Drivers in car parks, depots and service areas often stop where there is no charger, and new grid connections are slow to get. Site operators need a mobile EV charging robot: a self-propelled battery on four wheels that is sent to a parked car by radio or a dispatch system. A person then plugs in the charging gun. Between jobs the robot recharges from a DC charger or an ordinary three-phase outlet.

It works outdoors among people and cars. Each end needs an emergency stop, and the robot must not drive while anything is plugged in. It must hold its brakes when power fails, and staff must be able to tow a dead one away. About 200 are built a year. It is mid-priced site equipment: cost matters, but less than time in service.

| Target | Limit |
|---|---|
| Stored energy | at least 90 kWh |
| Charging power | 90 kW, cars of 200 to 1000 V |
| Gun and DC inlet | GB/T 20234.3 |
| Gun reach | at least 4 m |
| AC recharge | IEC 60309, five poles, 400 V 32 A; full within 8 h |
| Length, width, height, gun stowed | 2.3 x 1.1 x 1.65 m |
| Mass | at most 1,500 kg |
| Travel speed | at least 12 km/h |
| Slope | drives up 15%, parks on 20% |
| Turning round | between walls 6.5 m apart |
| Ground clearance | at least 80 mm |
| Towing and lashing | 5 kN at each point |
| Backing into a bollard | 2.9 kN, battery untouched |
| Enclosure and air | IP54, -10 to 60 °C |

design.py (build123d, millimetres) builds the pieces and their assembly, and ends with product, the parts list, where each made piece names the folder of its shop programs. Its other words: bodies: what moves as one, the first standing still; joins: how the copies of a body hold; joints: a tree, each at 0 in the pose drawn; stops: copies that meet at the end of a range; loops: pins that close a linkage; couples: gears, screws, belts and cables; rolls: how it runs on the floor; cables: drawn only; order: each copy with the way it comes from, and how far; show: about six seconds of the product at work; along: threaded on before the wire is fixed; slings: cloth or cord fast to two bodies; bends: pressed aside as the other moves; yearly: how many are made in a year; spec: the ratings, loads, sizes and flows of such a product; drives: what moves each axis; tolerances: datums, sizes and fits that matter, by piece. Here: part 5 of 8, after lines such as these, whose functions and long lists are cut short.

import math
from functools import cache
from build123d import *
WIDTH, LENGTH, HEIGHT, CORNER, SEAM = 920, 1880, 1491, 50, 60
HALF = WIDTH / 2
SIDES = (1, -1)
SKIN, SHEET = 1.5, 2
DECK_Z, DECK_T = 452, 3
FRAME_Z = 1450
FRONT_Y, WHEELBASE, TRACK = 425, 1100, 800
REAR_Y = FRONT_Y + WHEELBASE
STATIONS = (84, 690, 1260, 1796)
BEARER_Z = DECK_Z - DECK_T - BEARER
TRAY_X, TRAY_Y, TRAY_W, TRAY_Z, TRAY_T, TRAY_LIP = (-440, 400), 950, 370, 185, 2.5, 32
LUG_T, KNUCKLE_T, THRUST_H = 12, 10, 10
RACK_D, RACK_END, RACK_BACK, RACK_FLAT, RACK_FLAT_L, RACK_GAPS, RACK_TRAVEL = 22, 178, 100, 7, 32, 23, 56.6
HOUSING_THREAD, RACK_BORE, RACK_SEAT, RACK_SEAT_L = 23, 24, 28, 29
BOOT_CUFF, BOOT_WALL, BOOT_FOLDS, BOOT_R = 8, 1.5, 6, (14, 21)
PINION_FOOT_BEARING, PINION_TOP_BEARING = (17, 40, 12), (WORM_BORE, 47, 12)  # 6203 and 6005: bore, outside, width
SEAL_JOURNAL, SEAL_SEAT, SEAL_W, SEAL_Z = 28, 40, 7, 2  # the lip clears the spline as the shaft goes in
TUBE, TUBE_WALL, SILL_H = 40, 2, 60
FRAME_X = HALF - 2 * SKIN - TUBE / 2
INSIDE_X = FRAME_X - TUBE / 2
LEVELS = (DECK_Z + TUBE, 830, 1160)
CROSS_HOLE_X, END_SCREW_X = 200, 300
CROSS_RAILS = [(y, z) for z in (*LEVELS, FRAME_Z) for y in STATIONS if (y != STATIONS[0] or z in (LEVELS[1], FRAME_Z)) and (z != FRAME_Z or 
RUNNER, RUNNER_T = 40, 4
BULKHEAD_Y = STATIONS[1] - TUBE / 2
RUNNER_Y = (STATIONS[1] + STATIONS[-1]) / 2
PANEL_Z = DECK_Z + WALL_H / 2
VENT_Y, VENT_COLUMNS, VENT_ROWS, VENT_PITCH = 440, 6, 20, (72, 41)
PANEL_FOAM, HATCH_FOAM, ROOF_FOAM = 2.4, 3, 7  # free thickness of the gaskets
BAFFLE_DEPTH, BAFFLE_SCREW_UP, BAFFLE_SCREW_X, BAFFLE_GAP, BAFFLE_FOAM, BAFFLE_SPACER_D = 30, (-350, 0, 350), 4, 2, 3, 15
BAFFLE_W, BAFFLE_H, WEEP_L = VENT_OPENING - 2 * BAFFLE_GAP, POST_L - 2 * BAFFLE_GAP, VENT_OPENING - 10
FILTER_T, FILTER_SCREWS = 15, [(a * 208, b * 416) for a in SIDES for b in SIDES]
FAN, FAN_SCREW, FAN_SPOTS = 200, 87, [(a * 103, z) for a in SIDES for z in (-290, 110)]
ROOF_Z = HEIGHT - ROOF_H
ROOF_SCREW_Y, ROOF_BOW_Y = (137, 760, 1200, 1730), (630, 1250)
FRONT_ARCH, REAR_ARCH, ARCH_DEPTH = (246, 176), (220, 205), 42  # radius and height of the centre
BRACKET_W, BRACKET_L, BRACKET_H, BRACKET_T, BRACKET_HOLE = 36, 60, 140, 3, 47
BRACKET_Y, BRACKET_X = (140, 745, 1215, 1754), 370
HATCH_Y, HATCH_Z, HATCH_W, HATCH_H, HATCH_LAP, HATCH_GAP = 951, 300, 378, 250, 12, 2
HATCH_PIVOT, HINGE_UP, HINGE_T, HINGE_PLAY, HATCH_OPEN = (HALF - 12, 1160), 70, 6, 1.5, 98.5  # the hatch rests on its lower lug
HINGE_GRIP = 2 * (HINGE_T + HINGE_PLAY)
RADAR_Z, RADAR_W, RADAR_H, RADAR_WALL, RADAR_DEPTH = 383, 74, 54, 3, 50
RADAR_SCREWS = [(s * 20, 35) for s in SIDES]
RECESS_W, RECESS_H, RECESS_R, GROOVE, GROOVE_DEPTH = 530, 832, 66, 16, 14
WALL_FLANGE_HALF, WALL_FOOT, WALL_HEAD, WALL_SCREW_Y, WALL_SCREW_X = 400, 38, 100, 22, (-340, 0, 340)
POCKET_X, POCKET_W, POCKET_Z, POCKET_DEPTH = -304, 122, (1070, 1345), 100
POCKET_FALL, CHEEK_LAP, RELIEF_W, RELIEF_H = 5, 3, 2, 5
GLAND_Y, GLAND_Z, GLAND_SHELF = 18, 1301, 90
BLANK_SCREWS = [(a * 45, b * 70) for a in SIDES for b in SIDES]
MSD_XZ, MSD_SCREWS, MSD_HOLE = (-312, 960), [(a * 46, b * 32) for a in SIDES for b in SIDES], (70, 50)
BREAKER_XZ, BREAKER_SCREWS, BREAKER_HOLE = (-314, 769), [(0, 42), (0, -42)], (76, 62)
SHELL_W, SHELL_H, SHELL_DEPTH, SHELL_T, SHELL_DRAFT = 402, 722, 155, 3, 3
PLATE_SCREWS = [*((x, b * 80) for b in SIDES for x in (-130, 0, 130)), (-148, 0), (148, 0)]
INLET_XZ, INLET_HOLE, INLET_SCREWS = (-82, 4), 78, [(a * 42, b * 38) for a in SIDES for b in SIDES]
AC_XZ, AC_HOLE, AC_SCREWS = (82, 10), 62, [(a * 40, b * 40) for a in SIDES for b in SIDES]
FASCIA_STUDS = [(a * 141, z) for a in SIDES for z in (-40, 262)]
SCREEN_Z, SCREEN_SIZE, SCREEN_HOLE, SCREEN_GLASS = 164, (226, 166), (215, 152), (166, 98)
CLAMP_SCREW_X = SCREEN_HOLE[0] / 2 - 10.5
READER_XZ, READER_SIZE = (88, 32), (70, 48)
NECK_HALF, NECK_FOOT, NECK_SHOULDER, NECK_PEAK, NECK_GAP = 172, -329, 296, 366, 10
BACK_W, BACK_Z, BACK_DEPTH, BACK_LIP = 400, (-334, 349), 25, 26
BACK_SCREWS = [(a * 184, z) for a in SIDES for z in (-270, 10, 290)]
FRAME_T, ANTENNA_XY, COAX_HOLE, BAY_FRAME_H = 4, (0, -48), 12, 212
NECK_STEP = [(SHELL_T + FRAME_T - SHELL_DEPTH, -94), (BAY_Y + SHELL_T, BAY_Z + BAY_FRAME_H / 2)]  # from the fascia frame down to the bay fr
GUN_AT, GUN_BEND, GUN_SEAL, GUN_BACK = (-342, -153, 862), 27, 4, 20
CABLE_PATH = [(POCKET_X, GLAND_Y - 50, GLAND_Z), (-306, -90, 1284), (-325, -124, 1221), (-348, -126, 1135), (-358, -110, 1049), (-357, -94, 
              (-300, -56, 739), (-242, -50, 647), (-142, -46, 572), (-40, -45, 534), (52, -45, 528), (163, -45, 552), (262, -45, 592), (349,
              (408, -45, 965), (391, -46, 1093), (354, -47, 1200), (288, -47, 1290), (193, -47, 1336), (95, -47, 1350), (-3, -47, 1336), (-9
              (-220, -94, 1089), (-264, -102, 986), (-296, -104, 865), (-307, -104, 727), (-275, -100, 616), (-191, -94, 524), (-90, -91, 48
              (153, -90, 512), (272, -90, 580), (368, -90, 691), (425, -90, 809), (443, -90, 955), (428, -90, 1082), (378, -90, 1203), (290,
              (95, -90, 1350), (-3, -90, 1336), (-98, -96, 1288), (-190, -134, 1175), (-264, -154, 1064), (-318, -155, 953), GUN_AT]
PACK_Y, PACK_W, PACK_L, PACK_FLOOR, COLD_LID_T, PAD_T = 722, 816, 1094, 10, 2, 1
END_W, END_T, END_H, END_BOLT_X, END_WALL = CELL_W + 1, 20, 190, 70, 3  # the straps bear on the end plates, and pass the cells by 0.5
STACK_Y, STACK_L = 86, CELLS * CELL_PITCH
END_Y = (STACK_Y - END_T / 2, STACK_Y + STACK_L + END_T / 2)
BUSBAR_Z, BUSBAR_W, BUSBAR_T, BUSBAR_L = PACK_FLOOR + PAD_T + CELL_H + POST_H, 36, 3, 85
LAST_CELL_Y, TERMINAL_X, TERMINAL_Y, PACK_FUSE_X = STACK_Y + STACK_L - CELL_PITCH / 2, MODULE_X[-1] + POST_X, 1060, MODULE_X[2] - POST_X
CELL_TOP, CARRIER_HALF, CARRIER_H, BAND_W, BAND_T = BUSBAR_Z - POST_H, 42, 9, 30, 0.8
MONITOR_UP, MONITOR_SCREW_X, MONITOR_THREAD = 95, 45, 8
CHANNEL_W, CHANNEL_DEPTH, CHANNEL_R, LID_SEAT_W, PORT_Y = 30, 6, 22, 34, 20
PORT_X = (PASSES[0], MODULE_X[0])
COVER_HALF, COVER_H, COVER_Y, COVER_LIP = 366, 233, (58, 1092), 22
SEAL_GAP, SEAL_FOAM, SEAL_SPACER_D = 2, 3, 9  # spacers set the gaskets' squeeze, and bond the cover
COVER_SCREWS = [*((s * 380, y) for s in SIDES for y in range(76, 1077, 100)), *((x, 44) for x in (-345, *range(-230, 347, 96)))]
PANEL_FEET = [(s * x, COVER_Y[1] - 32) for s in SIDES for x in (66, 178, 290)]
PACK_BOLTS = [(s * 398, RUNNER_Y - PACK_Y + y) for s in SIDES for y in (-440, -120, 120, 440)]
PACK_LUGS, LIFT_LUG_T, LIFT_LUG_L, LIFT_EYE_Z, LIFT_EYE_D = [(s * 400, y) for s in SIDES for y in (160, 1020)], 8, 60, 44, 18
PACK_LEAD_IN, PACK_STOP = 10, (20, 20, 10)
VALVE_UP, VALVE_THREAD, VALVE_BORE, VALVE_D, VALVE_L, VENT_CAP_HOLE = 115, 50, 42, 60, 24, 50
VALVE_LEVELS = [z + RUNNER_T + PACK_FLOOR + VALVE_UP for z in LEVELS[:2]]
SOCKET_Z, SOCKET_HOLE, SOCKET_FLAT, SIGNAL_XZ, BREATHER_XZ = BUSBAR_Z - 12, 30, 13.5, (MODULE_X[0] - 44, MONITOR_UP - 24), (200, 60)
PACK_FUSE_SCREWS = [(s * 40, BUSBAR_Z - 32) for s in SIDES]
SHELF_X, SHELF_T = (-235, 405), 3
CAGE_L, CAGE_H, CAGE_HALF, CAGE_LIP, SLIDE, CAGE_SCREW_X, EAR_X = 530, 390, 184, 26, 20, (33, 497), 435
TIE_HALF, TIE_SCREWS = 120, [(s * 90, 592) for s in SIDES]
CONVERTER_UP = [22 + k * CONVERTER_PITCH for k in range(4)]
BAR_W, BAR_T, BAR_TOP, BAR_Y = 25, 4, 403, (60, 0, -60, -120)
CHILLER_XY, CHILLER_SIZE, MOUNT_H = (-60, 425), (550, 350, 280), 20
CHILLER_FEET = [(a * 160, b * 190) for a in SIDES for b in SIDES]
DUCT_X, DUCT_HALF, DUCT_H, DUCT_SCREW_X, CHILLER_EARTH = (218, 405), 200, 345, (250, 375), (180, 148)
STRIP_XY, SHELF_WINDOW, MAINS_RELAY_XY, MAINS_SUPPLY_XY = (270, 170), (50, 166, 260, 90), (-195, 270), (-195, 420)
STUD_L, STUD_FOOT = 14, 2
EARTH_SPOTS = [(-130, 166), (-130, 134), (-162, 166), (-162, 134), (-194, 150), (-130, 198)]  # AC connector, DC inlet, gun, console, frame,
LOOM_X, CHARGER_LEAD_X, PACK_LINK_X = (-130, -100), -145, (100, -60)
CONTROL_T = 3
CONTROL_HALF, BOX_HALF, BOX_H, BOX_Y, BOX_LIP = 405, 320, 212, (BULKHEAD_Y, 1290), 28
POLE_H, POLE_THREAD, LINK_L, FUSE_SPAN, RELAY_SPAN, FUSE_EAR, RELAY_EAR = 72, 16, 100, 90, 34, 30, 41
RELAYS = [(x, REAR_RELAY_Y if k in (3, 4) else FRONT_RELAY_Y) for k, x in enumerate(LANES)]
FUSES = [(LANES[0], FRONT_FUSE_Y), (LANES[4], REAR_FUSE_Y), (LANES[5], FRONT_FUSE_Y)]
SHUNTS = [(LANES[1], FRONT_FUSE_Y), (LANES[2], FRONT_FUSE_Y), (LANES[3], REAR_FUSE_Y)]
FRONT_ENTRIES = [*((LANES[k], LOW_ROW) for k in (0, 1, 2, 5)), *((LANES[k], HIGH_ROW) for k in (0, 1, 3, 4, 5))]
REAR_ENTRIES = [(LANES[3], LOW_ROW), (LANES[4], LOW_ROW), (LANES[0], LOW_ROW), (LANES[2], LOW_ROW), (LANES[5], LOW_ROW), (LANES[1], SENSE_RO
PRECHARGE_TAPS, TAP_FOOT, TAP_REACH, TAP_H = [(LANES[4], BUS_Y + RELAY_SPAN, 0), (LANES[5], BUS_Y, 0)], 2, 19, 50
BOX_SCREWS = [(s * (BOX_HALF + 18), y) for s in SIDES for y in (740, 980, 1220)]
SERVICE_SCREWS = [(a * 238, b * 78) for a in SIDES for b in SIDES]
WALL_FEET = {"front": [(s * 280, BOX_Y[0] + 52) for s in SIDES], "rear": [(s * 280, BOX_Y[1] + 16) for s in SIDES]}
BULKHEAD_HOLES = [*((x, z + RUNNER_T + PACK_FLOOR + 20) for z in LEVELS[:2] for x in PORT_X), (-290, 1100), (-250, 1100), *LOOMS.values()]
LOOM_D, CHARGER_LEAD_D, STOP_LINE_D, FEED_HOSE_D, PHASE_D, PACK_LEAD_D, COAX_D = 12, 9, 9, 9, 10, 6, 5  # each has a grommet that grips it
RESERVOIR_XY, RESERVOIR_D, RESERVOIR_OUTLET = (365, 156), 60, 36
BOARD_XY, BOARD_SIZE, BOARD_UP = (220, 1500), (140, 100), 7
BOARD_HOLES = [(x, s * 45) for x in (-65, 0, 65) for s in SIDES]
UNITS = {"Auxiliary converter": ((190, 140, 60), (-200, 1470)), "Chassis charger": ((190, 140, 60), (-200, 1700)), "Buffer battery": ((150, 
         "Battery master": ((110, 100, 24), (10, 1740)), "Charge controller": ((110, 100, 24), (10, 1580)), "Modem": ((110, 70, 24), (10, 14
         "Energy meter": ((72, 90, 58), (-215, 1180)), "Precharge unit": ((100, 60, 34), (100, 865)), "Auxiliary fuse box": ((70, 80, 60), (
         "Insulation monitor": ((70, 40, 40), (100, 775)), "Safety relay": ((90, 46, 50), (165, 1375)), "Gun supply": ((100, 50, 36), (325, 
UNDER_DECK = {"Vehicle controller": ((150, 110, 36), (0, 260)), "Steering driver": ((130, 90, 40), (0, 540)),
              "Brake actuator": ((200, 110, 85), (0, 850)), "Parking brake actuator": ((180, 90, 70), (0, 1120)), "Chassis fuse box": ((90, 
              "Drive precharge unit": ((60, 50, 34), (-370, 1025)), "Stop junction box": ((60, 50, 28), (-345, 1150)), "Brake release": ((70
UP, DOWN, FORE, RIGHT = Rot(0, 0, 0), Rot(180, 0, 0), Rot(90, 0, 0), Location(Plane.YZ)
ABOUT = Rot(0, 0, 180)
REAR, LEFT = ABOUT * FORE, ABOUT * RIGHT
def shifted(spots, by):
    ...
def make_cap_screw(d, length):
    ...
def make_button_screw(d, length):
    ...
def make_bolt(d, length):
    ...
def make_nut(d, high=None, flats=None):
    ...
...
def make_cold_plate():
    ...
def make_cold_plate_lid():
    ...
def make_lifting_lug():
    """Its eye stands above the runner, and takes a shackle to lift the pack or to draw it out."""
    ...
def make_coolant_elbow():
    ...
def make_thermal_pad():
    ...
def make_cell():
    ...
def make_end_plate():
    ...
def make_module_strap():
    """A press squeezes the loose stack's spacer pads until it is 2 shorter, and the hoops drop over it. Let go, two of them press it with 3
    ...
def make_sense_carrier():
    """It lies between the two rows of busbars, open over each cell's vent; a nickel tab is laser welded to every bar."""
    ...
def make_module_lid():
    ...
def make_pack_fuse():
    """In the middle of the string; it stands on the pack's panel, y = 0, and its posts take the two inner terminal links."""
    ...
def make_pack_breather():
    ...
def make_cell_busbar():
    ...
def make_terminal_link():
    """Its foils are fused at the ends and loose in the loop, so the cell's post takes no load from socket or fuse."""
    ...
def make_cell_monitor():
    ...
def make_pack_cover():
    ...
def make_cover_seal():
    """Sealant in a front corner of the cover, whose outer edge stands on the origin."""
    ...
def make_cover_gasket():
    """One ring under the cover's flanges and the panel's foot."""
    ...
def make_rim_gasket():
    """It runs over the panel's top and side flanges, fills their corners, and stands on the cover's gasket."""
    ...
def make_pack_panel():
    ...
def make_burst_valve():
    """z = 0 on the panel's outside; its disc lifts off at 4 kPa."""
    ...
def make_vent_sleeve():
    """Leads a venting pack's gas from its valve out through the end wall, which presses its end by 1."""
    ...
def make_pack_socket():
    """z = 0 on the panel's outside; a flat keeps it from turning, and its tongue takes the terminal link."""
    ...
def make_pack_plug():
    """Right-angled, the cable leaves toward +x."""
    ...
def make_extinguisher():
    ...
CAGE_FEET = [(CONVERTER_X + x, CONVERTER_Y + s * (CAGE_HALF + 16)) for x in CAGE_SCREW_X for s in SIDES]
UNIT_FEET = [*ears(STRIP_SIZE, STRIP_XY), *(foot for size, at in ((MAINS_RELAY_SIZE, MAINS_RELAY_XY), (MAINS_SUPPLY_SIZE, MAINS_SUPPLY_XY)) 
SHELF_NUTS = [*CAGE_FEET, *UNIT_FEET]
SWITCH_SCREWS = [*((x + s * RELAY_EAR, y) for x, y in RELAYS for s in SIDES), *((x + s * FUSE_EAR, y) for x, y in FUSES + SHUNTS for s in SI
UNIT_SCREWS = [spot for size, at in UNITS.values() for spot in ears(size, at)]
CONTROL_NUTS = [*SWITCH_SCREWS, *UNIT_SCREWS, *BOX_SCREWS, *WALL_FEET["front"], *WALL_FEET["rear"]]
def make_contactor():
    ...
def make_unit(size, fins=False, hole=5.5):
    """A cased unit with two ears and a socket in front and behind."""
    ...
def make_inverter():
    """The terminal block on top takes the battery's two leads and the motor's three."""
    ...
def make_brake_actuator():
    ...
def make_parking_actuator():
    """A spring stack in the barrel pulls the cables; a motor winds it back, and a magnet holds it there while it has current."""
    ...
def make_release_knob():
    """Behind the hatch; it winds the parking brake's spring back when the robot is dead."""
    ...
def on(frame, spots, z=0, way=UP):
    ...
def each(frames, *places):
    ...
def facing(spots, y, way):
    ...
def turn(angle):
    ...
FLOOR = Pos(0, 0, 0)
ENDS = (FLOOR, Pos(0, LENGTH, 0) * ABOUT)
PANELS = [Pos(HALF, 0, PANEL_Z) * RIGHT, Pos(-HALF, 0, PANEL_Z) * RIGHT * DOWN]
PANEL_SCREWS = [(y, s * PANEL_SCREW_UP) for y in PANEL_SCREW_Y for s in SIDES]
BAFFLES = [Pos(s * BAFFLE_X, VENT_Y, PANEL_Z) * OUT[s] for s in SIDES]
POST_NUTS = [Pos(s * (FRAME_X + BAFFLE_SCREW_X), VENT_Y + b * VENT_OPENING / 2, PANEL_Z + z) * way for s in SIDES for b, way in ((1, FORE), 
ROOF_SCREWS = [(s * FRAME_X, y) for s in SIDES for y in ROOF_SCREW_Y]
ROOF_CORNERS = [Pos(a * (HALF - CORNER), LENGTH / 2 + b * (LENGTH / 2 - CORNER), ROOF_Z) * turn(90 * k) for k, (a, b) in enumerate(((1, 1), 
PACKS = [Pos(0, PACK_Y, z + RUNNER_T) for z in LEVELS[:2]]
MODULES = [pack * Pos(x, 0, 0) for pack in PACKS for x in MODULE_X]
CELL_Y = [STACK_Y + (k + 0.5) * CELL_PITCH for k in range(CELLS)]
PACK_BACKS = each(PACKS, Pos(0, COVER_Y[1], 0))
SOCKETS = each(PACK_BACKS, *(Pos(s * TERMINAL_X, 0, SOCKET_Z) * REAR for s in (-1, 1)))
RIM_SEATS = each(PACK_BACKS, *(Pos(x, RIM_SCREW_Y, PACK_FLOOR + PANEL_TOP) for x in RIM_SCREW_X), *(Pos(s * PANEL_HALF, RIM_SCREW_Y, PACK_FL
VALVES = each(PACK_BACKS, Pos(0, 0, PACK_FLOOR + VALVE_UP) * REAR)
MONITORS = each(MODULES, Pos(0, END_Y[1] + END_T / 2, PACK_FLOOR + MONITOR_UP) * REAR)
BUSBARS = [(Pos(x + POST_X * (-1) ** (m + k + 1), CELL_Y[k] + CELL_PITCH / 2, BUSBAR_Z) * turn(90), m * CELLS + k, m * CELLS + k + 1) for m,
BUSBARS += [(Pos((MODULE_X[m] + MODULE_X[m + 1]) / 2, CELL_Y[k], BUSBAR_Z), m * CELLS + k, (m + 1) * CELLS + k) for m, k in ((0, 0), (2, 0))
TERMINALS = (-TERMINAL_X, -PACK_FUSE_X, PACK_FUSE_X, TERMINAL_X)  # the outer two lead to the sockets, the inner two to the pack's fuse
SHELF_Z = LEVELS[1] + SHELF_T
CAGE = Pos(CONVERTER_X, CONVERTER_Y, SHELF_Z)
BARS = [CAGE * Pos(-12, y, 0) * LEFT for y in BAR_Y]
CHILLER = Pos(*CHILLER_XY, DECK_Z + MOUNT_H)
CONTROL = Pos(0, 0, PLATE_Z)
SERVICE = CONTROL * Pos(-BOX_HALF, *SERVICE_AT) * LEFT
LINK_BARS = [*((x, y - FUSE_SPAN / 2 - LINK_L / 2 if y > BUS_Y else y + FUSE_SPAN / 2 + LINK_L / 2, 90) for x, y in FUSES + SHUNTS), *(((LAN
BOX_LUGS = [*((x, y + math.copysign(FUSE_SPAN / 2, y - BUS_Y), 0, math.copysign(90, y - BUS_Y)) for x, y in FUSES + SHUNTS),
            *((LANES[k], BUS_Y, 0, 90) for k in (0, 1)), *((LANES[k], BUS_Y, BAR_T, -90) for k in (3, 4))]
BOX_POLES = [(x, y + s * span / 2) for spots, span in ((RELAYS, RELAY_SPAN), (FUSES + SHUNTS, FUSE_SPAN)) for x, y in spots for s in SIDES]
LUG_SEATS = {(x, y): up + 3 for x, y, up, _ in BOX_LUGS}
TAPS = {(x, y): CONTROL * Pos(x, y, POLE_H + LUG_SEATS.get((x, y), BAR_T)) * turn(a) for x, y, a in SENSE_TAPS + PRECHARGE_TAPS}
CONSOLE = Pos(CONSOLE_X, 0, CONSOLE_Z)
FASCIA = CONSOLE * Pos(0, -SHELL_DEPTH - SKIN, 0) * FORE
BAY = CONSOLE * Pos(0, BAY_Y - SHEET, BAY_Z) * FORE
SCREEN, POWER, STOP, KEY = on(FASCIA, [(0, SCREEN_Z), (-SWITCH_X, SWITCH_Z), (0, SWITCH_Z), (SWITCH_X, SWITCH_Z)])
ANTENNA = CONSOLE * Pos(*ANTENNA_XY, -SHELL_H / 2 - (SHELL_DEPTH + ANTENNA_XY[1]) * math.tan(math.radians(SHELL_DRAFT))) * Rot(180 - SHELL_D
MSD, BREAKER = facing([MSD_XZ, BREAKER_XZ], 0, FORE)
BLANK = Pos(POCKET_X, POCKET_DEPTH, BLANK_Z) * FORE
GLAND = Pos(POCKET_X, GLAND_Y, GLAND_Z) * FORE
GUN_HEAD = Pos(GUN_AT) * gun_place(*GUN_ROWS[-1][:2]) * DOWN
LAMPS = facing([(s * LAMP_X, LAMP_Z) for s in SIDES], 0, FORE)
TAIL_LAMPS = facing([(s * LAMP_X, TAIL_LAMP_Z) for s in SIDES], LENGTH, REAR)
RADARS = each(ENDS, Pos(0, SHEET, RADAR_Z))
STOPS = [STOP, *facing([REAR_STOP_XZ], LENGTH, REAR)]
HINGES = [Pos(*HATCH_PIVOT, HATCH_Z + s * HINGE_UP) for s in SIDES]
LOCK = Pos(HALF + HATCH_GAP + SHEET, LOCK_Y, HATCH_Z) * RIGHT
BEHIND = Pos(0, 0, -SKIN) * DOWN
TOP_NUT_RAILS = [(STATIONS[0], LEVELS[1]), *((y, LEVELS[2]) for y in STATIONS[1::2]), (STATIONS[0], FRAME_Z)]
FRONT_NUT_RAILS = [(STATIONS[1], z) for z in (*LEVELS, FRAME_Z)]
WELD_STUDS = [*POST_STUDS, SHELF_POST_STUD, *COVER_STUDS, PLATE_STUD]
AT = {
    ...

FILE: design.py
    "Cross rail": [Pos(0, y, z - TUBE / 2) for y, z in CROSS_RAILS],
    "End rail": [Pos(0, STATIONS[-1], FRAME_Z - TUBE / 2)],
    "Runner": [Pos(s * INSIDE_X, RUNNER_Y, z) * turn(90 + 90 * s) for z in LEVELS[:2] for s in SIDES],
    "Runner nut": [place for pack in PACKS for place in on(pack, PACK_BOLTS, -RUNNER_T, DOWN)],
    "Pack stop": each(PACKS, *(Pos(s * (INSIDE_X - RUNNER + 2 + PACK_STOP[0] / 2), 0, 0) for s in SIDES)),
    "Middle runner": [Pos(0, RUNNER_Y, z) for z in LEVELS[:2]],
    "Rivet nut": [place for panel in PANELS for place in on(panel, PANEL_SCREWS, -2 * SKIN)],
    "Post nut": POST_NUTS,
    "Cross rail nut": [*(Pos(s * CROSS_HOLE_X, y, z) for y, z in TOP_NUT_RAILS for s in SIDES), *(Pos(s * CROSS_HOLE_X / 2, y - TUBE / 2, z - TUBE / 2) * FORE for y, z in FRONT_NUT_RAILS for s in SIDES)],
    "Weld stud": WELD_STUDS,
    "Earth strap nut": each(WELD_STUDS, Pos(0, 0, STUD_FOOT)),
    "Loom tie": [Pos(x, y, BEARER_Z) for x, y in zip(LOOM_X, (STATIONS[1], STATIONS[3] - 2))],
    "Charger lead tie": [Pos(CHARGER_LEAD_X, STATIONS[2], BEARER_Z)],
    "Pack link tie": [Pos(x, STATIONS[2], LEVELS[2] - TUBE) for x in PACK_LINK_X],
    "Frame screw": on(FLOOR, FRAME_BOLTS, DECK_Z + TUBE_WALL),
    "Frame nut": on(FLOOR, FRAME_BOLTS, DECK_Z - DECK_T, DOWN),
    "Bulkhead": [Pos(0, BULKHEAD_Y, 0) * FORE],
    "Bulkhead screw, thread lock": [Pos(x, BULKHEAD_Y - SKIN - SHELF_T * (z + TUBE / 2 in LEVELS[1:]), z) * FORE for x, z in BULKHEAD_SCREWS],

    "Bulkhead grommet": facing(BULKHEAD_HOLES, BULKHEAD_Y, FORE),
    "Rain baffle": BAFFLES,
    "Baffle gasket": BAFFLES,
    "Baffle spacer": POST_NUTS,
    "Baffle nut": [place for baffle in BAFFLES for place in on(baffle, FILTER_SCREWS, SKIN)],
    "Baffle screw, thread lock": [Pos(s * (FRAME_X + BAFFLE_SCREW_X), VENT_Y + b * (BAFFLE_W / 2 - SKIN), PANEL_Z + z) * way for s in SIDES for b, way in ((1, FORE), (-1, REAR)) for z in BAFFLE_SCREW_UP],
    "Air filter": BAFFLES,
    "Filter screw": [place for baffle, t in zip(BAFFLES, (0, SHEET)) for place in on(baffle, FILTER_SCREWS, -FILTER_T - t, DOWN)],
    "Fan plate": [BAFFLES[1] * Pos(0, 0, -FILTER_T)],
    "Fan nut": on(BAFFLES[1], FAN_SCREWS, -FILTER_T),
    "Fan": on(BAFFLES[1], FAN_SPOTS, -FILTER_T - SHEET),
    "Fan screw, thread lock": on(BAFFLES[1], FAN_SCREWS, -FILTER_T - SHEET - 5, DOWN),

    "Cold plate": PACKS,
    "Cold plate lid": each(PACKS, Pos(0, 0, PACK_FLOOR - COLD_LID_T)),
    "Lifting lug": each(PACKS, *(Pos(x, y, PACK_FLOOR) * RIGHT for x, y in PACK_LUGS)),
    "Cover gasket": each(PACKS, Pos(0, 0, PACK_FLOOR)),
    "Cover spacer": [place for pack in PACKS for place in on(pack, COVER_SCREWS + PANEL_FEET, PACK_FLOOR)],
    "Coolant elbow": each(PACKS, *(Pos(x, PORT_Y, PACK_FLOOR) for x in PORT_X)),
    "Thermal pad": each(MODULES, Pos(0, STACK_Y + STACK_L / 2, PACK_FLOOR)),
    "Cell": each(MODULES, *(Pos(0, y, PACK_FLOOR + PAD_T) for y in CELL_Y)),
    "End plate": each(MODULES, Pos(0, END_Y[0], PACK_FLOOR) * ABOUT, Pos(0, END_Y[1], PACK_FLOOR)),
    "Module strap": each(MODULES, *(Pos(0, STACK_Y + STACK_L / 2, PACK_FLOOR + z) for z in (24, 146))),
    "Module screw, thread lock": [place for pack in PACKS for place in on(pack, END_BOLTS, PACK_FLOOR + END_H)],
    "Cell busbar": each(PACKS, *(place for place, _, _ in BUSBARS)),
    "Terminal link": each(PACKS, *(Pos(x, LAST_CELL_Y, BUSBAR_Z) for x in TERMINALS)),
    "Terminal washer": each(PACKS, *(Pos(x, TERMINAL_Y, BUSBAR_Z + BUSBAR_T) for x in TERMINALS)),
    "Terminal screw, thread lock": each(PACKS, *(Pos(x, TERMINAL_Y, BUSBAR_Z + BUSBAR_T + 2) for x in TERMINALS)),
    "Sense carrier": each(MODULES, Pos(0, STACK_Y, CELL_TOP)),
    "Module lid": each(MODULES, Pos(0, STACK_Y + STACK_L / 2, CELL_TOP + CARRIER_H)),
    "Cell monitor": MONITORS,
    "Monitor screw": each(MONITORS, *(Pos(s * MONITOR_SCREW_X, 0, 5.6) for s in SIDES)),
    "Pack panel": each(PACK_BACKS, Pos(0, 0, PACK_FLOOR)),
    "Pack panel nut": each(RIM_SEATS, Pos(0, 0, -SHEET) * DOWN),
    "Rim gasket": each(PACK_BACKS, Pos(0, 0, PACK_FLOOR)),
    "Rim spacer": RIM_SEATS,
    "Pack panel screw, thread lock": [place for pack in PACKS for place in on(pack, PANEL_FEET, PACK_FLOOR + SEAL_GAP + SHEET)],
    "Pack fuse": each(PACK_BACKS, Pos(0, -SHEET, 0)),
    "Pack fuse screw": each(PACK_BACKS, *facing(PACK_FUSE_SCREWS, 0, REAR)),
    "Pack socket": SOCKETS,
    "Socket nut": each(SOCKETS, Pos(0, 0, -SHEET) * DOWN),
    "Pack plug": [socket * way for socket, way in zip(SOCKETS, (ABOUT, UP) * 2)],
    "Pack grommet": each(PACK_BACKS, Pos(SIGNAL_XZ[0], 0, PACK_FLOOR + SIGNAL_XZ[1]) * FORE),
    "Pack breather": each(PACK_BACKS, Pos(BREATHER_XZ[0], 0, PACK_FLOOR + BREATHER_XZ[1]) * REAR),
    "Breather nut": each(PACK_BACKS, Pos(BREATHER_XZ[0], -SHEET, PACK_FLOOR + BREATHER_XZ[1]) * FORE),
    "Burst valve": VALVES,
    "Valve nut": each(VALVES, Pos(0, 0, -SHEET) * DOWN),
    "Vent sleeve": each(VALVES, Pos(0, 0, 4)),
    "Vent cap": facing([(0, z) for z in VALVE_LEVELS], LENGTH - SKIN, REAR),
    "Aerosol extinguisher": each(PACK_BACKS, Pos(170, -SHEET, 170) * FORE),
    "Pack cover": each(PACKS, Pos(0, 0, PACK_FLOOR)),
    "Cover seal": each(PACKS, *(Pos(s * COVER_HALF, COVER_Y[0], PACK_FLOOR) * turn(45 * s - 45) for s in SIDES)),
    "Pack cover screw, thread lock": [place for pack in PACKS for place in on(pack, COVER_SCREWS, PACK_FLOOR + SEAL_GAP + SKIN)],
    "Rim screw, thread lock": each(RIM_SEATS, Pos(0, 0, SEAL_GAP + SKIN)),
    "Pack screw, thread lock": [place for pack in PACKS for place in on(pack, PACK_BOLTS, PACK_FLOOR)],

    "Chiller": [CHILLER],
    "Chiller mount": on(CHILLER, CHILLER_FEET, -MOUNT_H),
    "Chiller nut": on(CHILLER, CHILLER_FEET, 3),
    "Chiller duct": [Pos(0, VENT_Y, DECK_Z)],
    "Duct end": [Pos(DUCT_X[0], VENT_Y, DECK_Z) * RIGHT],
    "Duct screw, thread lock": on(FLOOR, DUCT_SCREWS, DECK_Z + SKIN),
    "Brake fluid reservoir": [Pos(*RESERVOIR_XY, DECK_Z)],
    "Reservoir screw": on(FLOOR, RESERVOIR_SCREWS, DECK_Z + 3),
    "Converter shelf": [Pos(0, 0, LEVELS[1])],
    "Shelf screw, thread lock": on(FLOOR, [*((s * CROSS_HOLE_X, STATIONS[0]) for s in SIDES)], SHELF_Z),
    "Shelf nut": on(FLOOR, SHELF_NUTS, LEVELS[1], DOWN),
    "Converter cage": [CAGE * Pos(CAGE_L / 2, 0, 0) * turn(angle) for angle in (180, 0)],
    "Cage screw, thread lock": on(FLOOR, CAGE_FEET, SHELF_Z + SHEET),
    "Cage nut": on(FLOOR, TIE_SCREWS, SHELF_Z + CAGE_H - SHEET, DOWN),
    "Cage tie": [Pos(0, 0, SHELF_Z + CAGE_H)],
    "Cage tie screw, thread lock": on(FLOOR, TIE_SCREWS, SHELF_Z + CAGE_H + SHELF_T),
    "Slide rail": [CAGE * Pos(226, -s * CAGE_HALF, z) * turn(90 - 90 * s) for z in CONVERTER_UP for s in SIDES],
    "Rectifier": [CAGE * Pos(0, 0, CONVERTER_UP[0])],
    "DC converter": [CAGE * Pos(0, 0, z) for z in CONVERTER_UP[1:]],
    "Converter screw, thread lock": [CAGE * Pos(EAR_X, s * (CAGE_HALF + SHEET), z + 40) * way for s, way in ((1, REAR), (-1, FORE)) for z in CONVERTER_UP],
    "Output bar": BARS[:2],
    "Input bar": BARS[2:],
    "Bar screw, thread lock": [bar * Pos(0, z + 40, BAR_T) for k, bar in enumerate(BARS) for z in CONVERTER_UP[k < 2:]],
    "Bar lug": each(BARS, Pos(0, BAR_TOP, BAR_T) * turn(90)),
    "Lug screw, thread lock": each(BARS, Pos(0, BAR_TOP, BAR_T + 3)),
    "Lug nut": each(BARS, Pos(0, BAR_TOP, 0) * DOWN),
    "Earth stud": on(FLOOR, EARTH_SPOTS, LEVELS[1]),
    "Earth nut": on(FLOOR, EARTH_SPOTS, SHELF_Z),
    "Terminal strip": [Pos(*STRIP_XY, SHELF_Z)],
    "Mains contactor": [Pos(*MAINS_RELAY_XY, SHELF_Z) * turn(90)],
    "Mains supply": [Pos(*MAINS_SUPPLY_XY, SHELF_Z) * turn(90)],
    "Strip screw": on(FLOOR, UNIT_FEET, SHELF_Z + 3),

    "Control plate": [Pos(0, 0, LEVELS[2])],
    "Control plate nut": on(CONTROL, CONTROL_NUTS, -CONTROL_T, DOWN),
    "Control plate screw, thread lock": on(CONTROL, [(s * CROSS_HOLE_X, y) for s in SIDES for y in STATIONS[1::2]]),
    "Contactor": on(CONTROL, RELAYS),
    "Fuse": on(CONTROL, FUSES[1:]),
    "Gun fuse": on(CONTROL, FUSES[:1]),
    "Shunt": on(CONTROL, SHUNTS),
    "Switchgear screw": on(CONTROL, SWITCH_SCREWS, 5),
    "Link bar": [CONTROL * Pos(x, y, POLE_H) * turn(a) for x, y, a in LINK_BARS],
    "Box lug": [CONTROL * Pos(x, y, POLE_H + up) * turn(a) for x, y, up, a in BOX_LUGS],
    "Tap fuse": list(TAPS.values()),
    "Pole screw, thread lock": [CONTROL * Pos(*spot, POLE_H + LUG_SEATS.get(spot, BAR_T) + TAP_FOOT * (spot in TAPS)) for spot in BOX_POLES],
    **{name: [CONTROL * Pos(*at, 0)] for name, (_, at) in UNITS.items()},
    "Unit screw": on(CONTROL, UNIT_SCREWS, 3),
    "Board standoff": on(CONTROL, shifted(BOARD_HOLES, BOARD_XY), -CONTROL_T),
    "Interlock board": [CONTROL * Pos(*BOARD_XY, BOARD_UP)],
    "Board screw": on(CONTROL, shifted(BOARD_HOLES, BOARD_XY), BOARD_UP + 1.6),
    "Box front": [CONTROL * Pos(0, BOX_Y[0], 0)],
    "Box back": [CONTROL * Pos(0, BOX_Y[1], 0)],
    "Box grommet": [*facing(FRONT_ENTRIES, BOX_Y[0], REAR), *facing(REAR_ENTRIES, BOX_Y[1], REAR)],
    "Box wall screw, thread lock": on(CONTROL, WALL_FEET["front"] + WALL_FEET["rear"], SHEET),
    "Box cover": [CONTROL],
    "Service nut": on(SERVICE, SERVICE_SCREWS, -SHEET, DOWN),
    "Service lid": [SERVICE],
    "Service screw, thread lock": on(SERVICE, SERVICE_SCREWS, SHEET),
    "Box cover screw, thread lock": on(CONTROL, BOX_SCREWS, SHEET),

    "Console wall": [Pos(0, 0, DECK_Z)],
    "End wall": [ENDS[1] * Pos(0, 0, DECK_Z)],
    "Wall nut": on(FLOOR, WALL_SCREWS, DECK_Z + SKIN),
    "Wall foot screw, thread lock": on(FLOOR, WALL_SCREWS, DECK_Z - DECK_T, DOWN),
    "Wall head screw, thread lock": on(FLOOR, [(s * CROSS_HOLE_X, STATIONS[0]) for s in SIDES], FRAME_Z + SKIN),
    "End wall nut": on(FLOOR, [(s * END_SCREW_X, STATIONS[-1]) for s in SIDES], FRAME_Z + SKIN),
    "End wall screw, thread lock": on(FLOOR, [(s * END_SCREW_X, STATIONS[-1]) for s in SIDES], FRAME_Z - TUBE_WALL, DOWN),
    "Wall corner plate": each(ENDS, *(Pos(0, 0, FRAME_Z + SKIN / 2) * Rot(0, a, 0) for a in (0, 180))),
    "Relief seal": each(ENDS, *(Pos(s * (WALL_FLANGE_HALF + RELIEF_W / 2), 0, FRAME_Z + SKIN) for s in SIDES)),
    "Foot seal": each(ENDS, *(Pos(0, 0, DECK_Z + RELIEF_H / 2) * Rot(0, a, 0) for a in (0, 180))),
    "Seam seal": each(ENDS, *(Pos(s * (HALF - SKIN - 6), 0, DECK_Z) for s in SIDES)),
    "Outer groove rim": [CONSOLE * Pos(0, GROOVE_DEPTH, 0) * FORE],
    "Inner groove rim": [CONSOLE * Pos(0, GROOVE_DEPTH, 0) * FORE],
    "Groove floor": [CONSOLE * Pos(0, GROOVE_DEPTH + SKIN, 0) * FORE],
    "Console plate": [CONSOLE * Pos(0, SHEET, 0) * FORE],
    "Gun pocket": [Pos(POCKET_X, POCKET_DEPTH + SKIN, sum(POCKET_Z) / 2) * FORE],
    "Pocket cheek": [Pos(POCKET_X + x, SKIN, POCKET_Z[0]) * RIGHT for x in (POCKET_W / 2, -POCKET_W / 2 - SKIN)],
    "Pocket nut": on(BLANK, BLANK_SCREWS, -SKIN, DOWN),
    "Gland shelf": [Pos(POCKET_X, GLAND_Y, GLAND_Z)],
    "Pocket blank": [BLANK],
    "Blank screw, thread lock": on(BLANK, BLANK_SCREWS, SKIN),
    "Cable gland": [GLAND],
    "Gland nut": [GLAND * BEHIND],
    "Service disconnect": [MSD],
    "Disconnect lever": [MSD],
    "Disconnect nut": on(MSD, MSD_SCREWS, -SKIN, DOWN),
    "Disconnect screw": on(MSD, MSD_SCREWS, 8),
    "Breaker frame": [BREAKER],
    "Breaker flap": [BREAKER],
    "Breaker": [BREAKER],
    "Breaker nut": on(BREAKER, BREAKER_SCREWS, -SKIN, DOWN),
    "Breaker screw": on(BREAKER, BREAKER_SCREWS, 8),
    "Console back": [CONSOLE],
    "Back cap": [CONSOLE * Pos(0, 0, z) for z in (BACK_Z[1] - SKIN, BACK_Z[0])],
    "Console nut": each([CONSOLE], *facing(BACK_SCREWS, -SKIN, FORE)),
    "Console screw, thread lock": each([CONSOLE], *facing(BACK_SCREWS, SHEET, REAR)),
    "Console neck": [CONSOLE],
    "Neck step": [CONSOLE * Pos(0, *NECK_STEP[0]) * Rot(math.degrees(math.atan2(NECK_STEP[1][1] - NECK_STEP[0][1], NECK_STEP[1][0] - NECK_STEP[0][0])), 0, 0)],
    "Neck floor": [CONSOLE * Pos(0, 0, NECK_FOOT + SHEET)],
    "Antenna grommet": [CONSOLE * Pos(*ANTENNA_XY, NECK_FOOT + SHEET)],
    "Fascia frame": [FASCIA * Pos(0, 0, -SKIN - SHELL_T - FRAME_T)],
    "Bay frame": [BAY * Pos(0, 0, -SHEET - SHELL_T - FRAME_T)],
    "Console shell": [CONSOLE],
    "Fascia": [FASCIA * Pos(0, 0, -SKIN)],
    "Fascia stud": on(FASCIA, FASCIA_STUDS, way=DOWN),
    "Fascia nut": on(FASCIA, FASCIA_STUDS, -SKIN - SHELL_T - FRAME_T, DOWN),
    "Touch screen": [SCREEN],
    "Screen glass": [SCREEN],
    "Screen clamp": each([SCREEN], *(way * Pos(SCREEN_HOLE[0] / 2 - 0.5, 0, 0) for way in (UP, ABOUT))),
    "Clamp screw": on(SCREEN, [(s * CLAMP_SCREW_X, 0) for s in SIDES], -36, DOWN),
    "Card reader": on(FASCIA, [READER_XZ], -SKIN),
    "Power switch": [POWER],
    "Power knob": [POWER],
    "Emergency stop": STOPS,
    "Stop button": STOPS,
    "Stop nut": each(STOPS, BEHIND),
    "Key switch": [KEY],
    "Switch key": [KEY],
    "Switch nut": each([POWER, KEY], BEHIND),
    "Antenna": [ANTENNA],
    "Antenna nut": [ANTENNA * Pos(0, 0, -SHELL_T) * DOWN],
    "Connector plate": [BAY * Pos(0, 0, -SHEET)],
    "Connector plate screw": on(BAY, PLATE_SCREWS),
    "Connector nut": on(BAY, [*shifted(INLET_SCREWS, INLET_XZ), *shifted(AC_SCREWS, AC_XZ)], -SHEET, DOWN),
    "DC inlet": on(BAY, [INLET_XZ]),
    "Inlet screw": on(BAY, shifted(INLET_SCREWS, INLET_XZ), 6),
    "AC connector": on(BAY, [AC_XZ]),
    "AC cap": on(BAY, [AC_XZ]),
    "AC screw": on(BAY, shifted(AC_SCREWS, AC_XZ), 8),
    "Gun cable": [Pos(CABLE_PATH[0])],
    "Gun tail": [Pos(GUN_AT)],
    "Gun body": [Pos(GUN_AT)],
    "Gun latch": [Pos(GUN_AT)],
    "Gun seal": [GUN_HEAD],
    "Gun nose": [GUN_HEAD * Pos(0, 0, GUN_SEAL)],

    "Roof": [Pos(0, LENGTH / 2, ROOF_Z)],
    "Roof corner": ROOF_CORNERS,
    "Roof corner lip": ROOF_CORNERS,
    "Roof bow": [Pos(0, y, HEIGHT - SKIN) for y in ROOF_BOW_Y],
    "Roof gasket": [Pos(0, LENGTH / 2, FRAME_Z)],
    "Roof nut": on(FLOOR, ROOF_SCREWS, ROOF_Z + SKIN),
    "Roof spacer": on(FLOOR, ROOF_SCREWS, FRAME_Z),
    "Roof screw": on(FLOOR, ROOF_SCREWS, FRAME_Z - TUBE_WALL, DOWN),
    "Side panel": PANELS,
    "Panel gasket": [PANELS[0], Pos(2 * SKIN + PANEL_FOAM - HALF, 0, PANEL_Z) * RIGHT],
    "Panel screw": [place for panel in PANELS for place in on(panel, PANEL_SCREWS)],
    "Front skirt": [Pos(0, 0, DECK_Z)],
    "Rear skirt": [ENDS[1] * Pos(0, 0, DECK_Z)],
    "Right skirt": [Pos(HALF - SHEET, 0, 0) * RIGHT],
    "Left skirt": [Pos(-HALF, 0, 0) * RIGHT],
    "Front arch flange": [Pos(x, FRONT_Y, FRONT_ARCH[1]) * RIGHT for x in (HALF - SHEET - ARCH_DEPTH, SHEET - HALF)],
    "Rear arch flange": [Pos(x, REAR_Y, REAR_ARCH[1]) * RIGHT for x in (HALF - SHEET - ARCH_DEPTH, SHEET - HALF)],
    "Skirt bracket": [*(Pos(s * (HALF - SHEET), y, DECK_Z - DECK_T) * turn(90 * s) for s in SIDES for y in BRACKET_Y), *each(ENDS, *(Pos(s * BRACKET_X, SHEET, DECK_Z - DECK_T) for s in SIDES))],
    "Skirt screw, thread lock": on(FLOOR, SKIRT_SCREWS, DECK_Z - DECK_T - BRACKET_T, DOWN),
    "Radar pocket": RADARS,
    "Obstacle radar": RADARS,
    "Radar screw, thread lock": [place for radar in RADARS for place in on(radar, RADAR_SCREWS, -RADAR_H / 2 - RADAR_WALL, DOWN)],
    "Lamp body": LAMPS + TAIL_LAMPS,
    "Lamp ring": LAMPS + TAIL_LAMPS,
    "Lamp lens": LAMPS + TAIL_LAMPS,
    "Lamp nut": each(LAMPS + TAIL_LAMPS, Pos(0, 0, -SHEET) * DOWN),
    "Hatch": [Pos(HALF + HATCH_GAP, HATCH_Y, HATCH_Z) * RIGHT],
    "Hatch gasket": [Pos(HALF, HATCH_Y, HATCH_Z) * RIGHT],
    "Hinge arm": HINGES,
    "Hinge lug": [HINGES[0] * Pos(0, 0, -HINGE_PLAY), HINGES[1]],
    "Hinge pin": each(HINGES, Pos(0, 0, HINGE_T)),
    "Hinge clip": each(HINGES, Pos(0, 0, HINGE_T - HINGE_GRIP - 0.72)),
    "Hatch lock": [LOCK],
    "Lock barrel": [LOCK],
    "Lock cam": [LOCK],
    "Cam washer": [LOCK * Pos(0, 0, -16) * DOWN],
    "Cam screw, thread lock": [LOCK * Pos(0, 0, -17) * DOWN],
    "Lock nut": [LOCK * Pos(0, 0, -SHEET) * DOWN],
}


# One standard part that serves in several places; its copies are numbered on from place to place
SERVES = {"Tray nut": ("Tray nut", "Strap nut"), "Frame rivet nut": ("Post nut", "Cross rail nut"), "Earth nut": ("Earth nut", "Earth strap nut"), "Wall nut": ("Wall nut", "End wall nut", "Disconnect nut"),
          "Cover spacer": ("Cover spacer", "Rim spacer"), "Pack cover screw, thread lock": ("Pack cover screw, thread lock", "Rim screw, thread lock"),
          "Pole screw, thread lock": ("Pole screw, thread lock", "Traction pole screw, thread lock"), "Box screw, thread lock": ("Box wall screw, thread lock", "Box cover screw, thread lock"),
          "Wall screw, thread lock": ("Wall foot screw, thread lock", "Wall head screw, thread lock", "End wall screw, thread lock"), "Shelf nut": ("Shelf nut", "Cage nut")}


def places(name):
    return [place for use in SERVES.get(name, [name]) for place in AT[use]]


def placed(name, piece):
    return [place * piece for place in places(name)]


if __name__ == "__main__":
    assembly = Compound(children=[
        *placed("Deck", make_deck()),  # Deck
        *placed("Deck nut", make_clinch_nut(6)),  # Deck nut
        *placed("Bearer", make_bearer()),  # Bearer
        *placed("Chassis rail", make_chassis_rail()),  # Chassis rail
        *placed("Tow eye", make_tow_eye()),  # Tow eye
        *placed("Bumper beam", make_bumper_beam()),  # Bumper beam

        *placed("Splash guard", make_splash_guard()),  # Splash guard
        *placed("Rail nut", make_flush_nut(8)),  # Rail nut
        *placed("Spring hanger", make_spring_hanger()),  # Spring hanger
        *placed("Shackle", make_shackle()),  # Shackle
        *placed("Shackle bush", make_shackle_bush()),  # Shackle bush
        *placed("Leaf spring", make_leaf_spring()),  # Leaf spring
        *placed("Spring bolt", make_bolt(12, 65)),  # Spring bolt
        *placed("Shackle bolt", make_bolt(12, 75)),  # Shackle bolt
        *placed("Spring nut", make_lock_nut(12)),  # Spring nut
        *placed("Spring plate", make_spring_plate()),  # Spring plate
        *placed("U-bolt", make_u_bolt()),  # U-bolt
        *placed("U-bolt nut", make_lock_nut(10)),  # U-bolt nut
        *placed("Bump block", make_bump_block()),  # Bump block
        *placed("Block nut", make_flush_nut(8)),  # Block nut
        *placed("Bump stop", make_bump_stop()),  # Bump stop
        *placed("Battery tray", make_battery_tray()),  # Battery tray
        *placed("Tray nut", make_clinch_nut(6)),  # Tray nut
        *placed("Tray screw, thread lock", make_bolt(8, 20)),  # Tray screw, thread lock
        *placed("Traction battery", make_traction_battery()),  # Traction battery
        *placed("Battery strap", make_battery_strap()),  # Battery strap
        *placed("Strap pad", make_strap_pad()),  # Strap pad
        *placed("Strap screw, thread lock", make_bolt(6, 10)),  # Strap screw, thread lock
        *placed("Tray grommet", make_grommet(TRAY_T, PHASE_D)),  # Tray grommet
        *placed("Motor inverter", make_inverter()),  # Motor inverter
        *placed("Traction contactor", make_contactor()),  # Traction contactor
        *placed("Traction lug", make_lug()),  # Traction lug
        *placed("Terminal boot", make_terminal_boot()),  # Terminal boot
        *placed("Tray floor screw, thread lock", make_cap_screw(6, 12)),  # Tray floor screw, thread lock
        *placed("Vehicle controller", make_unit(UNDER_DECK["Vehicle controller"][0], hole=6.6)),  # Vehicle controller
        *placed("Steering driver", make_unit(UNDER_DECK["Steering driver"][0], True, 6.6)),  # Steering driver
        *placed("Brake actuator", make_brake_actuator()),  # Brake actuator
        *placed("Parking brake actuator", make_parking_actuator()),  # Parking brake actuator
        *placed("Chassis fuse box", make_unit(UNDER_DECK["Chassis fuse box"][0], hole=6.6)),  # Chassis fuse box
        *placed("Drive precharge unit", make_unit(UNDER_DECK["Drive precharge unit"][0], hole=6.6)),  # Drive precharge unit
        *placed("Stop junction box", make_unit(UNDER_DECK["Stop junction box"][0], hole=6.6)),  # Stop junction box
        *placed("Brake release", make_unit(UNDER_DECK["Brake release"][0], hole=6.6)),  # Brake release
        *placed("Release knob", make_release_knob()),  # Release knob
        *placed("Reversing sounder", make_unit(UNDER_DECK["Reversing sounder"][0], hole=6.6)),  # Reversing sounder
        *placed("Deck unit screw, thread lock", make_cap_screw(6, 10)),  # Deck unit screw, thread lock
        *placed("Deck grommet", make_grommet(DECK_T, CHARGER_LEAD_D)),  # Deck grommet
        *placed("Loom grommet", make_grommet(DECK_T, LOOM_D)),  # Loom grommet
        *placed("Tyre", make_tyre()),  # Tyre
        *placed("Inner rim half", make_inner_rim_half()),  # Inner rim half
        *placed("Outer rim half", make_outer_rim_half()),  # Outer rim half
        *placed("Rim nut", make_dome_nut(8)),  # Rim nut
        *placed("Wheel stud", make_wheel_stud()),  # Wheel stud
        *placed("Wheel nut", make_dome_nut(12)),  # Wheel nut
        *placed("Brake drum", make_brake_drum()),  # Brake drum
        *placed("Drum brake", make_brake()),  # Drum brake
        *placed("Brake screw, thread lock", make_cap_screw(8, 12)),  # Brake screw, thread lock
        *placed("Hub cap", make_hub_cap()),  # Hub cap
        *placed("Front hub", make_front_hub()),  # Front hub
        *placed("Hub seal", make_ring(35, 52, 7)),  # Hub seal
        *placed("Inner hub cone", make_inner_ring(25, 52, 16)),  # Inner hub cone
        *placed("Inner hub cup", make_outer_ring(25, 52, 16)),  # Inner hub cup
        *placed("Outer hub cone", make_inner_ring(20, 47, 15)),  # Outer hub cone
        *placed("Outer hub cup", make_outer_ring(20, 47, 15)),  # Outer hub cup
        *placed("Spindle washer", make_ring(17, 30, 3)),  # Spindle washer
        *placed("Spindle nut", make_castle_nut()),  # Spindle nut
        *placed("Spindle pin", make_ring(2.4, 4, 26)),  # Spindle pin
        *placed("Front beam", make_front_beam()),  # Front beam
        *placed("Beam sleeve", make_beam_sleeve()),  # Beam sleeve
        *placed("Stop block", make_stop_block()),  # Stop block
        *placed("Kingpin boss", make_kingpin_boss()),  # Kingpin boss
        *placed("Kingpin bush", make_kingpin_bush()),  # Kingpin bush
        *placed("Thrust race", make_ring(21, 35, 3)),  # Thrust race
        *placed("Thrust bearing", make_ring(20, 35, THRUST_H - 3)),  # Thrust bearing
        *placed("Kingpin", make_kingpin()),  # Kingpin
        *placed("Kingpin nut", make_lock_nut(16)),  # Kingpin nut
        *placed("Grease nipple", make_grease_nipple()),  # Grease nipple
        *placed("Knuckle plate", make_knuckle_plate()),  # Knuckle plate
        *placed("Knuckle lug", make_knuckle_lug()),  # Knuckle lug
        *placed("Steering arm", make_steering_arm()),  # Steering arm
        *placed("Spindle", make_spindle()),  # Spindle
        *placed("Stop bolt", make_bolt(8, 20)),  # Stop bolt
        *placed("Stop bolt nut", make_nut(8)),  # Stop bolt nut
        *placed("Rack housing", make_rack_housing()),  # Rack housing
        *placed("Housing bolt, thread lock", make_bolt(10, 70)),  # Housing bolt, thread lock
        *placed("Rack bush", make_rack_bush()),  # Rack bush
        *placed("Rack boot", make_rack_boot()),  # Rack boot
        *placed("Large boot clip", make_ring(RACK_SEAT + 2 * BOOT_WALL - 0.4, RACK_SEAT + 4, 6)),  # Large boot clip
        *placed("Small boot clip", make_ring(RACK_D + 2 * BOOT_WALL - 0.4, RACK_D + 4, 6)),  # Small boot clip
        *placed("Rack", make_rack()),  # Rack
        *placed("Steering pinion", make_steering_pinion()),  # Steering pinion
        *placed("Pinion key", make_key(8, 7, 50)),  # Pinion key
        *placed("Pinion foot bearing inner", make_inner_ring(*PINION_FOOT_BEARING)),  # Pinion foot bearing inner
        *placed("Pinion foot bearing outer", make_outer_ring(*PINION_FOOT_BEARING)),  # Pinion foot bearing outer
        *placed("Pinion top bearing inner", make_inner_ring(*PINION_TOP_BEARING)),  # Pinion top bearing inner
        *placed("Pinion top bearing outer", make_outer_ring(*PINION_TOP_BEARING)),  # Pinion top bearing outer
        *placed("Pinion circlip", make_circlip()),  # Pinion circlip
        *placed("Bore cap", make_bore_cap()),  # Bore cap
        *placed("Worm gear case", make_worm_case()),  # Worm gear case
        *placed("Worm wheel", make_worm_wheel()),  # Worm wheel
        *placed("Worm", make_worm()),  # Worm
        *placed("Worm case screw, thread lock", make_cap_screw(8, 100)),  # Worm case screw, thread lock
        *placed("Steering motor stator", make_servo_stator()),  # Steering motor stator
        *placed("Steering motor rotor", make_servo_rotor()),  # Steering motor rotor
        *placed("Steering motor screw, thread lock", make_cap_screw(5, 12)),  # Steering motor screw, thread lock
        *placed("Sensor magnet", make_ring(0, 6, 3)),  # Sensor magnet
        *placed("Steering angle encoder", make_angle_sensor()),  # Steering angle encoder
        *placed("Encoder screw", make_cap_screw(4, 10)),  # Encoder screw
        *placed("Tie rod", make_tie_rod()),  # Tie rod
        *placed("Rod end", make_rod_end()),  # Rod end
        *placed("Rod end ball", make_rod_ball()),  # Rod end ball
        *placed("Tie rod nut", make_nut(10, 5)),  # Tie rod nut
        *placed("Rack screw, thread lock", make_cap_screw(10, 30)),  # Rack screw, thread lock
        *placed("Arm screw", make_cap_screw(10, 40)),  # Arm screw
        *placed("Arm nut", make_lock_nut(10)),  # Arm nut
        *placed("Right gear case", make_right_case()),  # Right gear case
        *placed("Left gear case", make_left_case()),  # Left gear case
        *placed("Case dowel", make_ring(0, 6, 20)),  # Case dowel
        *placed("Case screw, thread lock", make_cap_screw(6, 80)),  # Case screw, thread lock
        *placed("Drain plug", make_oil_plug()),  # Drain plug
        *placed("Breather", make_oil_plug()),  # Breather
        *placed("Drive motor stator", make_motor_stator()),  # Drive motor stator
        *placed("Drive motor rotor", make_motor_rotor()),  # Drive motor rotor
        *placed("Motor screw, thread lock", make_cap_screw(6, 130)),  # Motor screw, thread lock
        *placed("Motor key", make_key(6, 6, 20)),  # Motor key
        *placed("Motor pinion", make_motor_pinion()),  # Motor pinion
        *placed("Pinion washer", make_ring(6.6, 22, 2)),  # Pinion washer
        *placed("Pinion screw, thread lock", make_cap_screw(6, 16)),  # Pinion screw, thread lock
        *placed("Layshaft", make_layshaft()),  # Layshaft
        *placed("Lay gear", make_lay_gear()),  # Lay gear
        *placed("Lay key", make_key(8, 7, 28)),  # Lay key
        *placed("Lay spacer", make_lay_spacer()),  # Lay spacer
        *placed("Lay bearing inner", make_inner_ring(20, 47, 14)),  # Lay bearing inner
        *placed("Lay bearing outer", make_outer_ring(20, 47, 14)),  # Lay bearing outer
        *placed("Final gear", make_final_gear()),  # Final gear
        *placed("Final gear screw, thread lock", make_cap_screw(8, 30)),  # Final gear screw, thread lock
        *placed("Differential cage", make_differential()),  # Differential cage
        *placed("Side gear", make_side_gear()),  # Side gear
        *placed("Differential bearing inner", make_inner_ring(35, 72, 17)),  # Differential bearing inner
        *placed("Differential bearing outer", make_outer_ring(35, 72, 17)),  # Differential bearing outer
        *placed("Axle flange", make_axle_flange()),  # Axle flange
        *placed("Axle seal", make_ring(SEAL_JOURNAL, SEAL_SEAT, SEAL_W)),  # Axle seal
        *placed("Flange screw, thread lock", make_cap_screw(8, 25)),  # Flange screw, thread lock
        *placed("Right axle tube", make_right_tube()),  # Right axle tube
        *placed("Left axle tube", make_left_tube()),  # Left axle tube
        *placed("Bearing housing", make_bearing_housing()),  # Bearing housing
        *placed("Right half-shaft", make_right_shaft()),  # Right half-shaft
        *placed("Left half-shaft", make_left_shaft()),  # Left half-shaft
        *placed("Wheel bearing inner", make_inner_ring(30, 72, 19)),  # Wheel bearing inner
        *placed("Wheel bearing outer", make_outer_ring(30, 72, 19)),  # Wheel bearing outer
        *placed("Hub key", make_key(8, 7, 50)),  # Hub key
        *placed("Rear hub", make_rear_hub()),  # Rear hub
        *placed("Hub washer", make_ring(17, 40, 6)),  # Hub washer
        *placed("Hub nut", make_lock_nut(16)),  # Hub nut
        *placed("Sill", make_sill()),  # Sill
        *placed("Top rail", make_top_rail()),  # Top rail
        *placed("Post", make_post()),  # Post
        *placed("Cross rail", make_cross_rail()),  # Cross rail
        *placed("End rail", make_end_rail()),  # End rail
        *placed("Runner", make_runner()),  # Runner
        *placed("Runner nut", make_nut(10, 8, 17)),  # Runner nut
        *placed("Pack stop", make_pack_stop()),  # Pack stop
        *placed("Middle runner", make_middle_runner()),  # Middle runner
        *placed("Rivet nut", make_rivet_nut()),  # Rivet nut
        *placed("Frame rivet nut", make_flush_nut(5)),  # Frame rivet nut
        *placed("Weld stud", make_weld_stud()),  # Weld stud
        *placed("Loom tie", make_cable_tie(12, 15)),  # Loom tie
        *placed("Charger lead tie", make_cable_tie(9, 34)),  # Charger lead tie
        *placed("Pack link tie", make_cable_tie(16, 20)),  # Pack link tie
        *placed("Frame screw", make_cap_screw(12, 25)),  # Frame screw
        *placed("Frame nut", make_lock_nut(12)),  # Frame nut
        *placed("Bulkhead", make_bulkhead()),  # Bulkhead
        *placed("Bulkhead screw, thread lock", make_button_screw(5, 12)),  # Bulkhead screw, thread lock
        *placed("Bulkhead grommet", make_grommet(SKIN)),  # Bulkhead grommet
        *placed("Rain baffle", make_rain_baffle()),  # Rain baffle
        *placed("Baffle gasket", make_baffle_gasket()),  # Baffle gasket
        *placed("Baffle spacer", make_ring(5.3, BAFFLE_SPACER_D, BAFFLE_GAP)),  # Baffle spacer
        *placed("Baffle nut", make_clinch_nut(5)),  # Baffle nut
        *placed("Baffle screw, thread lock", make_button_screw(5, 16)),  # Baffle screw, thread lock
        *placed("Air filter", make_filter()),  # Air filter
        *placed("Filter screw", make_cap_screw(5, 25)),  # Filter screw
        *placed("Fan plate", make_fan_plate()),  # Fan plate
        *placed("Fan nut", make_clinch_nut(4)),  # Fan nut
        *placed("Fan", make_fan()),  # Fan
        *placed("Fan screw, thread lock", make_cap_screw(4, 10)),  # Fan screw, thread lock
        *placed("Cold plate", make_cold_plate()),  # Cold plate
        *placed("Cold plate lid", make_cold_plate_lid()),  # Cold plate lid
        *placed("Lifting lug", make_lifting_lug()),  # Lifting lug
        *placed("Cover gasket", make_cover_gasket()),  # Cover gasket
        *placed("Cover spacer", make_ring(5.3, SEAL_SPACER_D, SEAL_GAP)),  # Cover spacer
        *placed("Coolant elbow", make_coolant_elbow()),  # Coolant elbow
        *placed("Thermal pad", make_thermal_pad()),  # Thermal pad
        *placed("Cell", make_cell()),  # Cell
        *placed("End plate", make_end_plate()),  # End plate
        *placed("Module strap", make_module_strap()),  # Module strap
        *placed("Module screw, thread lock", make_cap_screw(6, 200)),  # Module screw, thread lock
        *placed("Cell busbar", make_cell_busbar()),  # Cell busbar
        *placed("Terminal link", make_terminal_link()),  # Terminal link
        *placed("Terminal washer", make_ring(8.4, 18, 2)),  # Terminal washer
        *placed("Terminal screw, thread lock", make_cap_screw(8, 16)),  # Terminal screw, thread lock
        *placed("Sense carrier", make_sense_carrier()),  # Sense carrier
        *placed("Module lid", make_module_lid()),  # Module lid
        *placed("Cell monitor", make_cell_monitor()),  # Cell monitor
        *placed("Monitor screw", make_cap_screw(4, 12)),  # Monitor screw
        *placed("Pack panel", make_pack_panel()),  # Pack panel
        *placed("Pack panel nut", make_clinch_nut(5)),  # Pack panel nut
        *placed("Rim gasket", make_rim_gasket()),  # Rim gasket
        *placed("Pack panel screw, thread lock", make_button_screw(5, 12)),  # Pack panel screw, thread lock
        *placed("Pack fuse", make_pack_fuse()),  # Pack fuse
        *placed("Pack fuse screw", make_button_screw(5, 10)),  # Pack fuse screw
        *placed("Pack socket", make_pack_socket()),  # Pack socket
        *placed("Socket nut", make_nut(30, 6, 36)),  # Socket nut
        *placed("Pack plug", make_pack_plug()),  # Pack plug
        *placed("Pack grommet", make_grommet(SHEET, PACK_LEAD_D)),  # Pack grommet
        *placed("Pack breather", make_pack_breather()),  # Pack breather
        *placed("Breather nut", make_nut(12, 4, 17)),  # Breather nut
        *placed("Burst valve", make_burst_valve()),  # Burst valve
        *placed("Valve nut", make_nut(VALVE_THREAD, 8, 58)),  # Valve nut
        *placed("Vent sleeve", make_vent_sleeve()),  # Vent sleeve
        *placed("Vent cap", make_grommet(SKIN, 0, VENT_CAP_HOLE)),  # Vent cap
        *placed("Aerosol extinguisher", make_extinguisher()),  # Aerosol extinguisher
        *placed("Pack cover", make_pack_cover()),  # Pack cover
        *placed("Cover seal", make_cover_seal()),  # Cover seal
        *placed("Pack cover screw, thread lock", make_button_screw(5, 12)),  # Pack cover screw, thread lock
